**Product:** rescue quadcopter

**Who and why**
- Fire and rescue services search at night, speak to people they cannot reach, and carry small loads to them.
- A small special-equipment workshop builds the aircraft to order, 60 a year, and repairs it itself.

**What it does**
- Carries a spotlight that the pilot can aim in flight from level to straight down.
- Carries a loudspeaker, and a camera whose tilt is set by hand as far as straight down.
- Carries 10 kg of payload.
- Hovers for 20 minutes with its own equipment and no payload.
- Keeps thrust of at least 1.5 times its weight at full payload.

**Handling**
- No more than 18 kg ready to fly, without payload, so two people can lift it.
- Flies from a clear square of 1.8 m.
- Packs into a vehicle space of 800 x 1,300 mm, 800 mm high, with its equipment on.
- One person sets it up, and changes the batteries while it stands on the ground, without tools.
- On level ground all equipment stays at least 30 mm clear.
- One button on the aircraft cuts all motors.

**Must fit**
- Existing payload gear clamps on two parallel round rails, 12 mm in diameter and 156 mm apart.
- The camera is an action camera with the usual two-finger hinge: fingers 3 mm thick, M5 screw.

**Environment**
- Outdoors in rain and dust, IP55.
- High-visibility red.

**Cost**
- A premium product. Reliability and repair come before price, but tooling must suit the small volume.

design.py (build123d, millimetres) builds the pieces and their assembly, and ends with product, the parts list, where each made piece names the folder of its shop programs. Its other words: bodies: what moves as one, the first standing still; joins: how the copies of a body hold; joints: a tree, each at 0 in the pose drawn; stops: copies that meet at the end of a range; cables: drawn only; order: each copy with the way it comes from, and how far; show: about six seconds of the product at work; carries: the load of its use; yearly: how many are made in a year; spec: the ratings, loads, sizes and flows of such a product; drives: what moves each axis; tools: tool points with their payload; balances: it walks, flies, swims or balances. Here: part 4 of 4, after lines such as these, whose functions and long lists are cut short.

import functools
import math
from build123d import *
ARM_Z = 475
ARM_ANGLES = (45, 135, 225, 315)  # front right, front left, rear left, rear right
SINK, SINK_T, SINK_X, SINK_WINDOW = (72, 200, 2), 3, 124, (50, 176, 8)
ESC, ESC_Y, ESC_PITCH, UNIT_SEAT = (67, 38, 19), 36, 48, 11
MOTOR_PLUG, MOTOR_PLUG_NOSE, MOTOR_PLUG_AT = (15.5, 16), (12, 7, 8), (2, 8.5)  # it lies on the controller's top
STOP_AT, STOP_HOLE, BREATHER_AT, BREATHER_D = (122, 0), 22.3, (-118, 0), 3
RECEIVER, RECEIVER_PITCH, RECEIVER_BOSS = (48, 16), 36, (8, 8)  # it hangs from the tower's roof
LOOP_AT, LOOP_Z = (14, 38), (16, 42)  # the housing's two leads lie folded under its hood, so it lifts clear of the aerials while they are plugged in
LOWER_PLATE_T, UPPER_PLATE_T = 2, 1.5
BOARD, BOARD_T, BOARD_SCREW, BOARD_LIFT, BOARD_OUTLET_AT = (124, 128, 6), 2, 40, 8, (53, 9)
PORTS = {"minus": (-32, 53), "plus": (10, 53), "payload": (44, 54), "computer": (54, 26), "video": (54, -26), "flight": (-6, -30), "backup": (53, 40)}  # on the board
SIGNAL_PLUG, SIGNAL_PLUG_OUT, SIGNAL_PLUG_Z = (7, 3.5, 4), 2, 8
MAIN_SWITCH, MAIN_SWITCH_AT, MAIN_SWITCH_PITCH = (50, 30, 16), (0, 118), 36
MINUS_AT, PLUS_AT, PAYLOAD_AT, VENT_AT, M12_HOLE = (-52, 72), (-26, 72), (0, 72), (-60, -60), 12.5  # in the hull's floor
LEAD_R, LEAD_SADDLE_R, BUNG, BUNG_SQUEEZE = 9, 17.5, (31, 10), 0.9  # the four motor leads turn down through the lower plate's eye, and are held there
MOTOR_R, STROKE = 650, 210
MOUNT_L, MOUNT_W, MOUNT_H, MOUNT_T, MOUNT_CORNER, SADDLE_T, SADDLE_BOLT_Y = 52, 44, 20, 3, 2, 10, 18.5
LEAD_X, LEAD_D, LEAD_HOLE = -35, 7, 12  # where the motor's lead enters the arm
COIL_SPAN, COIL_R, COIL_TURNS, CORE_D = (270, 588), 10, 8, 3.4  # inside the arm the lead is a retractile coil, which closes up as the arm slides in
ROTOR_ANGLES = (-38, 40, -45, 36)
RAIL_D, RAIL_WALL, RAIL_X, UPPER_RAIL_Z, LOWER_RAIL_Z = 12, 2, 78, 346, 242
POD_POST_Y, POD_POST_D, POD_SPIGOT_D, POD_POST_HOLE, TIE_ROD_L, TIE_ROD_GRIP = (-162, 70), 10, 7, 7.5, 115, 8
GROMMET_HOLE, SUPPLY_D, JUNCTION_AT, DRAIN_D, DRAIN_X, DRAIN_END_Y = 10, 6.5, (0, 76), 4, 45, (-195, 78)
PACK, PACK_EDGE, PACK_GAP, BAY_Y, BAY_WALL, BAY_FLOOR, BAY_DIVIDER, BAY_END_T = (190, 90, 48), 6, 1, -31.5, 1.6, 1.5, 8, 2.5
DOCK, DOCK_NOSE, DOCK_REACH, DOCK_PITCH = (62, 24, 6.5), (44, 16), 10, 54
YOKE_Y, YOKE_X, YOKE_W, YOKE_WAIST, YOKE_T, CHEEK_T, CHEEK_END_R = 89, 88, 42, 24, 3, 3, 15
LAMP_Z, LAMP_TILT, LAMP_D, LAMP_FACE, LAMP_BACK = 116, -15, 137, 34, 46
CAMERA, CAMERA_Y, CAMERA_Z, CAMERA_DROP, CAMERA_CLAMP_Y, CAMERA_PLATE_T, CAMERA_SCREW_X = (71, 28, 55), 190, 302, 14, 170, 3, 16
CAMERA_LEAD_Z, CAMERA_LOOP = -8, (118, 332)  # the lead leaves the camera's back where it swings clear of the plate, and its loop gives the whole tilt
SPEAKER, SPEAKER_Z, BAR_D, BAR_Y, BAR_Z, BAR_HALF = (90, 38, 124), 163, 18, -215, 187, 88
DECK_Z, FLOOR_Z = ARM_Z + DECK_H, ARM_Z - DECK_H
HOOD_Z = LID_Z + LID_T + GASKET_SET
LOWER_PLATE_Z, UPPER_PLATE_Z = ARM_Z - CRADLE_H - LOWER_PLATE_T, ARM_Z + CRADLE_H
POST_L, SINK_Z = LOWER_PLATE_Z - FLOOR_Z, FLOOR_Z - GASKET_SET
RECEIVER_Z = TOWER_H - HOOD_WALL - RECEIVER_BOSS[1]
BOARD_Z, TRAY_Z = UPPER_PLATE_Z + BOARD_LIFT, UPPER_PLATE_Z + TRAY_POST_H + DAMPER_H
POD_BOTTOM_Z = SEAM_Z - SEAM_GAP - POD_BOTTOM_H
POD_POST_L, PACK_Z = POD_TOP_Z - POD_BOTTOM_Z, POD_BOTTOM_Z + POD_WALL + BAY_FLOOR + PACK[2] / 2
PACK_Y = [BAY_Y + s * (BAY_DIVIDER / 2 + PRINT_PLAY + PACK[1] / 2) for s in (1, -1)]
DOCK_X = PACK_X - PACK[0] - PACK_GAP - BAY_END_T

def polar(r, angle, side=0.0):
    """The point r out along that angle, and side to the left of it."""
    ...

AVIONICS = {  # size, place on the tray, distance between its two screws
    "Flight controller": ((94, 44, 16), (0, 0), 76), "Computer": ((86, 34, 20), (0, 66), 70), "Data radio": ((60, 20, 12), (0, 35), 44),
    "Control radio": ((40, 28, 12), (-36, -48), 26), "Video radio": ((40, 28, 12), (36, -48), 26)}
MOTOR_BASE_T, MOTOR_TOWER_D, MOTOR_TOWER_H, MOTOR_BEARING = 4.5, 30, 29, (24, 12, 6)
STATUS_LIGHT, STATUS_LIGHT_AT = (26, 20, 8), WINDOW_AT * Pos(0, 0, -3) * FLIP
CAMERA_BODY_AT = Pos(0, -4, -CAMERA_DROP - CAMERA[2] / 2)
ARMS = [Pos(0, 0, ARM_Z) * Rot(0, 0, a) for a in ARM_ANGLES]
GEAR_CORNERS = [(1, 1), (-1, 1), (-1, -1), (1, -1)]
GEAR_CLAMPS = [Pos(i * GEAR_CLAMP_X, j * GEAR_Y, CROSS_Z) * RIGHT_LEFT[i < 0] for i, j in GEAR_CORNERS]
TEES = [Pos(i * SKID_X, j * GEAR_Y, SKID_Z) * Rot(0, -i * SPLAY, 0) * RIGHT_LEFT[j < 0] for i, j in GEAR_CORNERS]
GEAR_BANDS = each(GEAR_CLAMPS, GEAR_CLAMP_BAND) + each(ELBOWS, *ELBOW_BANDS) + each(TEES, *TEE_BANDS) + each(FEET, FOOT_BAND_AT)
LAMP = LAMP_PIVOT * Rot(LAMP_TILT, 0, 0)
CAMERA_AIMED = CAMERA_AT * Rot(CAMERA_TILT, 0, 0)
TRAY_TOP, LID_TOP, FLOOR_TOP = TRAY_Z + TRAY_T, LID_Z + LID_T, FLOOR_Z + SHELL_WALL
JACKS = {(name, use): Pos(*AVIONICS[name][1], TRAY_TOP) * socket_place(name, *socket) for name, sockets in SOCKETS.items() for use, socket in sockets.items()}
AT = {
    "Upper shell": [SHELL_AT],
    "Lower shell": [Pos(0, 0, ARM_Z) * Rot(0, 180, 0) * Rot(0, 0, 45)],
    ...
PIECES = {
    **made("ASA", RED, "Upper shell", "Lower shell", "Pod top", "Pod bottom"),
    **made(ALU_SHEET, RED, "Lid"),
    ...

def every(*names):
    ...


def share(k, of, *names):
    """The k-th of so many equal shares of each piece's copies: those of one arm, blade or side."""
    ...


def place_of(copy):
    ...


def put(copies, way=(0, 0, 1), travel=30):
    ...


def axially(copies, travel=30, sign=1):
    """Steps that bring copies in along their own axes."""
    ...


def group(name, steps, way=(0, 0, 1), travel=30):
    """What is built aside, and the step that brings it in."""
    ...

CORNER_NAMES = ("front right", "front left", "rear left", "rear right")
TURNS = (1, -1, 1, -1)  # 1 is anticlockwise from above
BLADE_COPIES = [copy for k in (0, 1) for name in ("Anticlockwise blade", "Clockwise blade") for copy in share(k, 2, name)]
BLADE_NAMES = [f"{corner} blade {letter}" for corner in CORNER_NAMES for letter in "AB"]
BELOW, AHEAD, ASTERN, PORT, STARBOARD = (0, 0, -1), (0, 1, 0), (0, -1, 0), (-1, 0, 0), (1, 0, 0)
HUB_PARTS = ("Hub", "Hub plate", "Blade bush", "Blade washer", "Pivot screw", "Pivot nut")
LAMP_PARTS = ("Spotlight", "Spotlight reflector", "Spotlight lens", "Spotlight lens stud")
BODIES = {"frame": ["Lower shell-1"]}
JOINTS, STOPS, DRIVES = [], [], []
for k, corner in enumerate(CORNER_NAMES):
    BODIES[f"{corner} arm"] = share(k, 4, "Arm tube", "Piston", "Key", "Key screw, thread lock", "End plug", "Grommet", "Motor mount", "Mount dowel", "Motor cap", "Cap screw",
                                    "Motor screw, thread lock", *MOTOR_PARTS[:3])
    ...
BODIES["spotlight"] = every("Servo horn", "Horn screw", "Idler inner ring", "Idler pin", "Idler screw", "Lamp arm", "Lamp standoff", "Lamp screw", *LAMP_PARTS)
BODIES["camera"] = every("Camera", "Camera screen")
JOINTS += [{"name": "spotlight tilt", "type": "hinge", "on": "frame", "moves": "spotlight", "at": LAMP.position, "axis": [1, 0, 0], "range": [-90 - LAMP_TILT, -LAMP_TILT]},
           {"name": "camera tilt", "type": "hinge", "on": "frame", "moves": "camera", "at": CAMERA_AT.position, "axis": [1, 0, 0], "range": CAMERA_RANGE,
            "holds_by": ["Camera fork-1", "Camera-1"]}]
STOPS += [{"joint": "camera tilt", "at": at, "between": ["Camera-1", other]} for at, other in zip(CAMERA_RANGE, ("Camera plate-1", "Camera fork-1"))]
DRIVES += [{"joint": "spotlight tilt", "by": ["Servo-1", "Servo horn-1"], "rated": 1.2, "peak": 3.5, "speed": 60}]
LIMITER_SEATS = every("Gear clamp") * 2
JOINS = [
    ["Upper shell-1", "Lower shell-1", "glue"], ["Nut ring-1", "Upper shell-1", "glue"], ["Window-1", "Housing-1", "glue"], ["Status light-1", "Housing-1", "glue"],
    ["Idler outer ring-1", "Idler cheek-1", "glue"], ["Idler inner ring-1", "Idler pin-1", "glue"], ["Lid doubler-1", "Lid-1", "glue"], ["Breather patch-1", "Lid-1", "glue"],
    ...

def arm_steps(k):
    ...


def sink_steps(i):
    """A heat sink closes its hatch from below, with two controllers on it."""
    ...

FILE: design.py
def bow_steps(j):
    """A cross tube with its clamps, elbows and legs; the clamps are pinched on a jig that has the hull's four posts."""
    steps = [put(f"Cross tube-{j + 1}")]
    for k in (2 * j, 2 * j + 1):
        way = (GEAR_CORNERS[k][0], 0, 0)
        limiters = [copy for copy, seat in zip(every("Gear limiter"), LIMITER_SEATS) if seat == f"Gear clamp-{k + 1}"]
        steps += [*group(f"gear clamp {k + 1}", [put(f"Gear clamp-{k + 1}"), put(limiters, BELOW, 25)], way, 90),
                  *axially([f"Pinch nut-{k + 1}"], 8, -1), *axially([f"Pinch screw-{k + 1}"], 14), put(f"Elbow-{k + 1}", way, 50), put(f"Leg-{k + 1}", -TEES[k].z_axis.direction, 50)]
    return group(f"bow {j + 1}", steps, BELOW, 15)


def skid_steps(i):
    ends = [k for k, (x, _) in enumerate(GEAR_CORNERS) if x == (1, -1)[i]]
    steps = [put(f"{name}-{k + 1}", (0, GEAR_CORNERS[k][1], 0), travel) for name, travel in (("Tee", 150), ("Foot", 40)) for k in ends]
    return group(f"skid {i + 1}", [put(f"Skid-{i + 1}"), *steps], -TEES[ends[0]].z_axis.direction, 45)


def rail_steps(level, i):
    """Hangers and clamps go on from the nearer end, the inner ones first."""
    rail = f"{level} rail-{i + 1}"
    at = place_of(rail).position
    riders = [c for c in every("Rail clamp", "Rail hanger", "Rail stop") if abs(place_of(c).position.X - at.X) + abs(place_of(c).position.Z - at.Z) < 1]
    riders.sort(key=lambda c: abs(place_of(c).position.Y))
    screws = [f"Rail clamp screw-{c.rpartition('-')[2]}" for c in riders if c.startswith("Rail clamp")]
    return group(rail[:-2].lower() + f" {i + 1}", [put(rail), *[put(c, AHEAD if place_of(c).position.Y > 0 else ASTERN, 130) for c in riders], *axially(screws)], BELOW, 40)


ORDER = [
    put("Lower shell-1"), put(every("Supply gland", "Payload socket", "Vent"), BELOW), put(every("Panel nut")[:-1]), put(every("Seam band", "Sink ring")), put(every("Sink insert")),
    *group("centre frame", [
        put("Lower plate-1"), put("Lead guide-1"), put(every("Post"), BELOW), put(every("Post screw, thread lock")), put(every("Spacer", "Lower cradle")),
        put(share(0, 2, "Spacer screw, thread lock") + every("Cradle screw, thread lock", "Guide dowel"), BELOW),
        *[step for k in range(4) for step in arm_steps(k)], put("Lead bung-1", BELOW), put(every("Upper cradle")), put(every("Cradle bolt"), travel=35),
        *group("upper deck", [put("Upper plate-1"), put(every("Board standoff", "Tray standoff", "Frame nut"), BELOW, 35), put("Main switch-1"), put(every("Switch screw"))]),
        put(every("Upper plate screw, thread lock") + share(1, 2, "Spacer screw, thread lock")), put("Power board-1"), put(every("Board screw", "Damper")),
        *group("avionics", [put("Avionics tray-1"), put(every(*AVIONICS)), put(every("Avionics screw"), BELOW), *axially(every("Signal plug"), 8)]),
        put(every("Damper screw"))], travel=100),
    *sink_steps(0), *sink_steps(1), put(every("Sink screw"), BELOW),
    *bow_steps(0), *bow_steps(1), put(every("Gear screw"), BELOW), *skid_steps(0), *skid_steps(1),
    *axially(every("Pinch nut")[len(GEAR_CLAMPS):len(GEAR_BANDS)], 8, -1), *axially(every("Pinch screw")[len(GEAR_CLAMPS):len(GEAR_BANDS)], 14),
    *group("upper hull", [put("Upper shell-1"), *group("nut ring", [put("Nut ring-1"), put(every("Lid insert"), BELOW)], BELOW, 90)], travel=250),
    put("Lid gasket-1", travel=160),
    *group("lid", [put("Lid-1"), put(every("Knob nut"), BELOW), put(every("Lid doubler", "Breather patch"), BELOW), put(every("Stop switch", "Stop button"), travel=35), put("Stop switch nut-1", BELOW, 35)], travel=190),
    put(every("Lid screw")), put("Housing gasket-1", travel=160),
    *group("housing", [put("Housing-1"), *axially(["Window-1"]), put(every("Receiver insert"), BELOW, 160), put("Satellite receiver-1", BELOW, 160),
                       put(every("Receiver screw"), BELOW, 160), *axially(["Status light-1"], 10)], travel=160), put(every("Star knob"), travel=10),
    put(every("Payload plug", "Hanger spacer"), BELOW), *rail_steps("Upper", 0), *rail_steps("Upper", 1), put(every("Upper hanger screw, thread lock"), BELOW, 70),
    put(every("Tie rod, thread lock"), BELOW),
    *group("pod", [
        put("Pod bottom-1"), put("Payload junction-1", BELOW), put(every("Panel nut")[-1]),
        *group("bay", [put("Battery bay-1"), *axially(every("Door insert"))]), put(every("Battery dock"), travel=45), *axially(every("Dock screw")),
        put(every("Pod post"), travel=60), *group("pod top", [put("Pod top-1"), put(every("Pod grommet"))], travel=45), *axially(every("Link screw")), put(share(0, 2, "Bobbin"))], BELOW, TIE_ROD_L),
    *rail_steps("Lower", 0), *rail_steps("Lower", 1), put(every("Tie rod nut"), BELOW),
    put(share(1, 2, "Bobbin"), BELOW),
    *group("yoke", [put("Yoke plate-1"), put(every("Yoke block"), BELOW), put(every("Block screw"))], BELOW), put(every("Yoke screw"), BELOW),
    *group("spotlight", [
        put(every(*LAMP_PARTS)), *axially(every("Lamp standoff")),
        *group("tilt drive", [put(every("Servo", "Servo horn")), put("Servo cheek-1", PORT), *axially(every("Servo screw")), put("Lamp arm-1", PORT), *axially(every("Horn screw"))], STARBOARD),
        *group("idler", [put("Lamp arm-2"), put("Idler pin-1", PORT), *axially(["Idler screw-1"])], PORT), *axially(every("Lamp screw"), 40),
        *group("idler cheek", [put("Idler cheek-1"), put(every("Idler outer ring", "Idler inner ring"), PORT)], PORT)], BELOW, 15),
    *axially(every("Cheek screw")),
    *group("camera mount", [put("Camera plate-1"), put("Camera fork-1", BELOW), put(every("Fork screw"), BELOW, 15), put(every("Fork nut")), put("Thumb nut-1", STARBOARD)], BELOW),
    put(every("Camera plate screw"), BELOW), put(every("Camera", "Camera screen"), BELOW, 20), put("Thumb screw-1", PORT),
    put(every("Speaker tee"), BELOW), put(every("Speaker tee screw"), BELOW, 50),
    *group("speaker", [put(every("Speaker", "Speaker ring", "Speaker flap")), put("Speaker bracket-1", AHEAD), *axially(every("Speaker screw"))], ASTERN),
    put("Speaker bar-1", STARBOARD, 2 * BAR_HALF + 5), *axially(every("Bar plug"), 15),
    *axially(every("Pinch nut")[len(GEAR_BANDS):], 8, -1), *axially(every("Pinch screw")[len(GEAR_BANDS):], 14),
    *[put(share(k, 4, *HUB_PARTS) + BLADE_COPIES[2 * k:2 * k + 2]) for k in range(4)], put(every("Hub screw, thread lock")),
    put(every("Battery"), STARBOARD, PACK[0] + 15),  # to change the packs, only these last steps are undone
    *group("door", [put("Battery door-1"), put(every("Battery pad"), PORT)], STARBOARD, 15), *axially(every("Door screw"), 15)]


def cable(d, colour, points, frame=Location(), bodies=("frame", "frame"), change=1):
    """A cable along straight runs between the points, bent at three diameters; after the point numbered change it lies on the second body."""
    points = [(frame * Pos(*p)).position for p in points]
    ways = [(b - a).normalized() for a, b in zip(points, points[1:])]
    through = [[bodies[0], points[0], ways[0]]]
    for k, (before, after) in enumerate(zip(ways, ways[1:]), 1):
        back = 3.05 * d * math.tan(math.radians(before.get_angle(after)) / 2)
        ends = [(points[k] - before * back, before), (points[k] + after * back, after)] if back > 0.01 else [(points[k], after)]
        through += [[bodies[k > change], at, way] for at, way in ends]
    return {"d": d, "finish": f"{colour} rubber", "through": through + [[bodies[1], points[-1], ways[-1]]]}


def coiled_core(frame, body, phase):
    """One wire of an arm's coil: it swells out from the straight lead on the axis, and closes in again low in the tube, where the motor's lead lies."""
    def at(turn):
        swell = math.sin(math.pi / 2 * min(1, turn / 1.5, (COIL_TURNS - turn) / 2.5)) ** 2
        y, z = polar(2 + (COIL_R - 2) * swell, 360 * turn + phase)
        return (frame * Pos(COIL_SPAN[0] + (COIL_SPAN[1] - COIL_SPAN[0]) * turn / COIL_TURNS, y, z + LEAD_LOW * (1 - swell) * (turn > COIL_TURNS / 2))).position
    turns = [n / 4 for n in range(4 * COIL_TURNS + 1)]
    return {"d": CORE_D, "finish": "black rubber", "through": [[body, at(t), (at(t + 0.01) - at(t - 0.01)).normalized()] for t in turns]}


def jack(name, use, out=0):
    """The back of a plug on one of the avionics, or a point so far beyond it."""
    return tuple((JACKS[name, use] * Pos(0, 0, SIGNAL_PLUG_OUT + out)).position)


def arch(first, second, height):
    """From one upright plug to another."""
    return [first, (*first[:2], TRAY_TOP + height), (*second[:2], TRAY_TOP + height), second]


def service_loop(start, side):
    """From that point up into the hood, forward beside the data aerial, and round to come back."""
    return [start, (*start[:2], HOOD_Z + LOOP_Z[0]), *[(side * LOOP_AT[0], LOOP_AT[1], HOOD_Z + z) for z in LOOP_Z]]


# Supply rails
#   44.4 V, 40 A in a hover, 80 A with the full payload, 200 A peak: both packs in series > docks > main switch with its fuse and current sensor > power board's 250 A terminals (8 AWG, d 6.5)
#     a dock's low pole is minus and its high pole plus: the minus lead leaves the front dock, the plus lead the rear dock, and the link joins rear minus to front plus
#   44.4 V, 50 A peak each: power board > four motor controllers (12 AWG, d 4.3) > plug > three phases through each arm > motor (3 x 14 AWG, sleeved d 7, each d 3.4 in the coil)
#   44.4 V, 1.3 A, fused and switched on the power board > payload cable, plugged under the hull > payload junction > spotlight
#   12 V, 3 A: power board > video radio, and by the payload cable > tilt servo and loudspeaker
#   5 V, 3 A: power board > flight controller (which feeds receiver, status light, control and data radios, each by the cable that carries its signals) and, by the payload cable, the camera
#   5 V, 3 A: power board > the flight controller's second input and the computer
#   The main switch lets current flow back, so the packs take what braking rotors give; the board's surge diode only clips spikes
# Signals
#   flight controller > each motor controller (throttle); > power board > payload cable (servo pulse, lamp switch); power board (volts) and main switch (amps) > flight controller
#   camera > payload cable > power board > computer (video) > video radio; computer (voice) > power board > payload cable > loudspeaker
#   stop button > main switch, which cuts all drives; the motors are sensorless and have no brakes; the servo reads its own potentiometer
BOARD_TOP, ESC_TOP, FC_Z, LEAD_LOW, FC = BOARD_Z + BOARD_T, SINK_Z + ESC[2], TRAY_TOP + SIGNAL_PLUG_Z, -9, "Flight controller"
CABLES = []
for k, (corner, (i, j)) in enumerate(zip(CORNER_NAMES, GEAR_CORNERS)):
    arm, eye, plug_z = f"{corner} arm", polar(LEAD_R, ARM_ANGLES[k]), ESC_TOP + MOTOR_PLUG_AT[1]
    CABLES += [cable(LEAD_D, "black", [(MOTOR_R + LEAD_X, 0, MOUNT_H + MOTOR_BASE_T), (MOTOR_R + LEAD_X, 0, LEAD_LOW), (COIL_SPAN[1], 0, LEAD_LOW)], ARMS[k], (arm, arm))]
    CABLES += [coiled_core(ARMS[k], arm, phase) for phase in (0, 120, 240)]
    CABLES += [cable(LEAD_D, "black", [(*polar(COIL_SPAN[0], ARM_ANGLES[k]), ARM_Z), (*eye, ARM_Z), (*eye, plug_z), (i * 45, j * (ESC_Y + 8), plug_z), (i * 75, j * ESC_Y, plug_z),
                                       (i * (SINK_X - MOTOR_PLUG_AT[0] - MOTOR_PLUG[1]), j * ESC_Y, plug_z)], bodies=(arm, "frame"), change=0)]
    for s, colour in ((i * j, "red"), (-i * j, "black")):
        y, end = j * (BOARD_OUTLET_AT[1] + s * 3.6), (i * (SINK_X - 12), j * (ESC_Y + s * 14))
        CABLES += [cable(4.3, colour, [(i * BOARD_OUTLET_AT[0], y, BOARD_TOP + 2.2), (i * 80, y, BOARD_TOP + 2.2), (i * 80, y, 442), (*end, 430), (*end, ESC_TOP)])]
    out, end = jack(FC, corner, 43), (i * (SINK_X + 12), j * (ESC_Y - 14))
    CABLES += [cable(2.4, "white", [jack(FC, corner), out, (*out[:2], 436), (*end, 422), (*end, ESC_TOP)])]
DOCK_LEAD_X, (DOCK_FRONT, DOCK_REAR) = DOCK_X - DOCK[2] / 2, ([y + s * DOCK[0] / 2 for y in PACK_Y] for s in (1, -1))
LOW_POLE, HIGH_POLE, OVER_DOCK, TERMINAL_Z = PACK_Z - 5, PACK_Z + 5, PACK_Z + (DOCK[1] + SUPPLY_D) / 2 + 0.5, BOARD_TOP + 3.3
RISE_Y = (DOCK_FRONT[1] + 7, DOCK_REAR[0] - 4)  # between the docks, link and plus lead rise one above the other
RECEIVER_LEAD, SWITCH_TOP, OVER_SWITCH = (7, -52), UPPER_PLATE_Z + UPPER_PLATE_T + MAIN_SWITCH[2], 524
CABLES += [
    cable(SUPPLY_D, "red", [(DOCK_LEAD_X, DOCK_FRONT[1], LOW_POLE), (DOCK_LEAD_X, RISE_Y[0], LOW_POLE), (DOCK_LEAD_X, RISE_Y[1], HIGH_POLE), (DOCK_LEAD_X, DOCK_REAR[0], HIGH_POLE)]),
    cable(SUPPLY_D, "black", [(DOCK_LEAD_X, DOCK_FRONT[0], LOW_POLE), (DOCK_LEAD_X, 93, LOW_POLE), (*MINUS_AT, LOW_POLE), (*MINUS_AT, 430),
                              (PORTS["minus"][0], 165, 430), (PORTS["minus"][0], 165, TERMINAL_Z), (*PORTS["minus"], TERMINAL_Z)]),
    cable(SUPPLY_D, "red", [(DOCK_LEAD_X, DOCK_FRONT[1], HIGH_POLE), (DOCK_LEAD_X, RISE_Y[0], HIGH_POLE), (DOCK_LEAD_X, RISE_Y[1], OVER_DOCK), (DOCK_LEAD_X, 93, OVER_DOCK),
                            (*PLUS_AT, PACK_Z), (*PLUS_AT, 430), (PORTS["plus"][0], 165, 430), (PORTS["plus"][0], 165, 508), (PORTS["plus"][0], 133, 508)]),
    cable(SUPPLY_D, "red", [(PORTS["plus"][0], 103, TERMINAL_Z), (*PORTS["plus"], TERMINAL_Z)]),
    cable(2.4, "grey", [(STOP_AT[0], 0, LID_TOP - 30), (STOP_AT[0], 0, OVER_SWITCH), (STOP_AT[0], 118, OVER_SWITCH), (8, 118, OVER_SWITCH), (8, 118, SWITCH_TOP)]),
    cable(2.4, "grey", [(-8, 118, SWITCH_TOP), (-8, 118, OVER_SWITCH), (-70, 118, OVER_SWITCH), (-70, 118, FC_Z), jack(FC, "switch", 21), jack(FC, "switch")]),
    cable(2.6, "red", [(*PORTS["flight"], BOARD_TOP), (PORTS["flight"][0], -32, 525), jack(FC, "power", 8.5), jack(FC, "power")]),
    cable(2.6, "red", [(*PORTS["backup"], BOARD_TOP + 1.3), (77, 40, BOARD_TOP + 1.3), (77, 40, 528), (77, -13.5, 528), jack(FC, "backup", 28), jack(FC, "backup")]),
    cable(2.6, "red", [(*PORTS["computer"], BOARD_TOP + 1.3), (72, 26, BOARD_TOP + 1.3), (72, 26, FC_Z), jack("Computer", "power", 27), jack("Computer", "power")]),
    cable(2.6, "red", [(*PORTS["video"], BOARD_TOP + 1.3), (72, -26, BOARD_TOP + 1.3), (72, -26, FC_Z), jack("Video radio", "power", 14), jack("Video radio", "power")]),
    cable(2.4, "grey", [jack(FC, "computer"), jack(FC, "computer", 11), jack("Computer", "flight", 15), jack("Computer", "flight")]),
    cable(2.4, "grey", arch(jack(FC, "data"), jack("Data radio", "flight"), 28)),
    cable(2.4, "grey", arch(jack(FC, "control"), jack("Control radio", "flight"), 28)),
    cable(3, "black", arch(jack("Computer", "video"), jack("Video radio", "computer"), 36)),
    cable(3, "black", [jack(FC, "receiver"), *service_loop((*RECEIVER_LEAD, FC_Z), 1), (*RECEIVER_LEAD, HOOD_Z + LOOP_Z[1]), (*RECEIVER_LEAD, HOOD_Z + RECEIVER_Z - RECEIVER[1])]),
    cable(3, "black", [jack(FC, "light"), *service_loop(jack(FC, "light", 16), -1), *[tuple((AT["Status light"][0] * Pos(-8, 0, STATUS_LIGHT[2] + back)).position) for back in (17, 0)]]),
    cable(6, "black", [(*PORTS["payload"], BOARD_TOP + 3), (44, 172, BOARD_TOP + 3), (44, 172, 440), (*PAYLOAD_AT, 440), (*PAYLOAD_AT, FLOOR_Z + 12)]),
    cable(SUPPLY_D, "black", [(*PAYLOAD_AT, FLOOR_Z - 28), (*PAYLOAD_AT, 306), (*JUNCTION_AT, 286), (*JUNCTION_AT, POD_BOTTOM_Z + 12)]),
    cable(3, "black", [(8, 72, 253), (36, 52, 253), (95, 52, 253), (95, 66, 212), (95, 74, 175), (100, 86, 165), (100, 86, LAMP_Z + 32)]),
    cable(3, "black", [(-3, 67.5, 253), (-3, -205, 253), (-3, -250, 246), (-3, -250, SPEAKER_Z + SPEAKER[2] / 2)]),
    cable(3, "black", [(0, 85, 253), (0, 99, 253), (0, 99, CAMERA_LOOP[1]), (0, *CAMERA_LOOP),
                       *[tuple((CAMERA_AIMED * CAMERA_BODY_AT * Pos(0, -CAMERA[1] / 2 - back, CAMERA_LEAD_Z)).position) for back in (22, 0)]],
          bodies=("frame", "camera"), change=3),
    cable(4, "black", [(*JUNCTION_AT, POD_BOTTOM_Z - 14), (*JUNCTION_AT, 234), (0, 62, 203), (YOKE_X - 2, 62, 203), (YOKE_X - 2, 50, 168),
                       *[tuple((LAMP * Pos(x, -LAMP_BACK - back, up)).position) for x, back, up in ((YOKE_X - 2, 10, -8), (36, 16, -8), (0, 26, 24), (0, 0, 24))]],
          bodies=("frame", "spotlight"), change=4)]


def spin(turns, stowed=False):
    """All rotors, each its own way; to stow, each hub stops in line with its arm."""
    return {f"{corner} rotor": way * 360 * turns + stowed * ((ARM_ANGLES[k] - ROTOR_ANGLES[k] + 90) % 180 - 90) for k, (corner, way) in enumerate(zip(CORNER_NAMES, TURNS))}


product = {
    "name": "Rescue quadcopter drone",
    "yearly": 60,
    "pieces": PIECES,
    "bodies": BODIES,
    "joins": JOINS,
    "joints": JOINTS,
    "stops": STOPS,
    "drives": DRIVES,
    "balances": True,
    "tools": [{"on": "Lower rail-1", "at": [-RAIL_X, 0, LOWER_RAIL_Z], "payload_kg": 5}, {"on": "Lower rail-2", "at": [RAIL_X, 0, LOWER_RAIL_Z], "payload_kg": 5}],
    "carries": [{"on": every("Lower rail"), "newtons": 98}],
    "cables": CABLES,
    "order": ORDER,
    "show": [{"move": {**spin(2), "spotlight tilt": -LAMP_TILT}, "seconds": 1.2, "steady": True}, {"light": True, "seconds": 0.1},
             {"move": {**spin(6), "spotlight tilt": -90 - LAMP_TILT, "camera tilt": -45}, "seconds": 2, "steady": True},
             {"move": {**spin(7, True), "spotlight tilt": 0, "camera tilt": 0}, "seconds": 1},
             {"move": {name: (85, -85)[n % 2] for n, name in enumerate(BLADE_NAMES)}, "seconds": 1},
             {"move": {f"{corner} arm": -STROKE for corner in CORNER_NAMES}, "seconds": 1.2}],
    "spec": {"grams": 15600, "volts": 44.4, "watts": 1750, "run_hours": 0.33, "ip": 55, "use": "outdoor"},  # hull, packs and docks are sealed; the pod's seam and door are lapped, and it drains
}
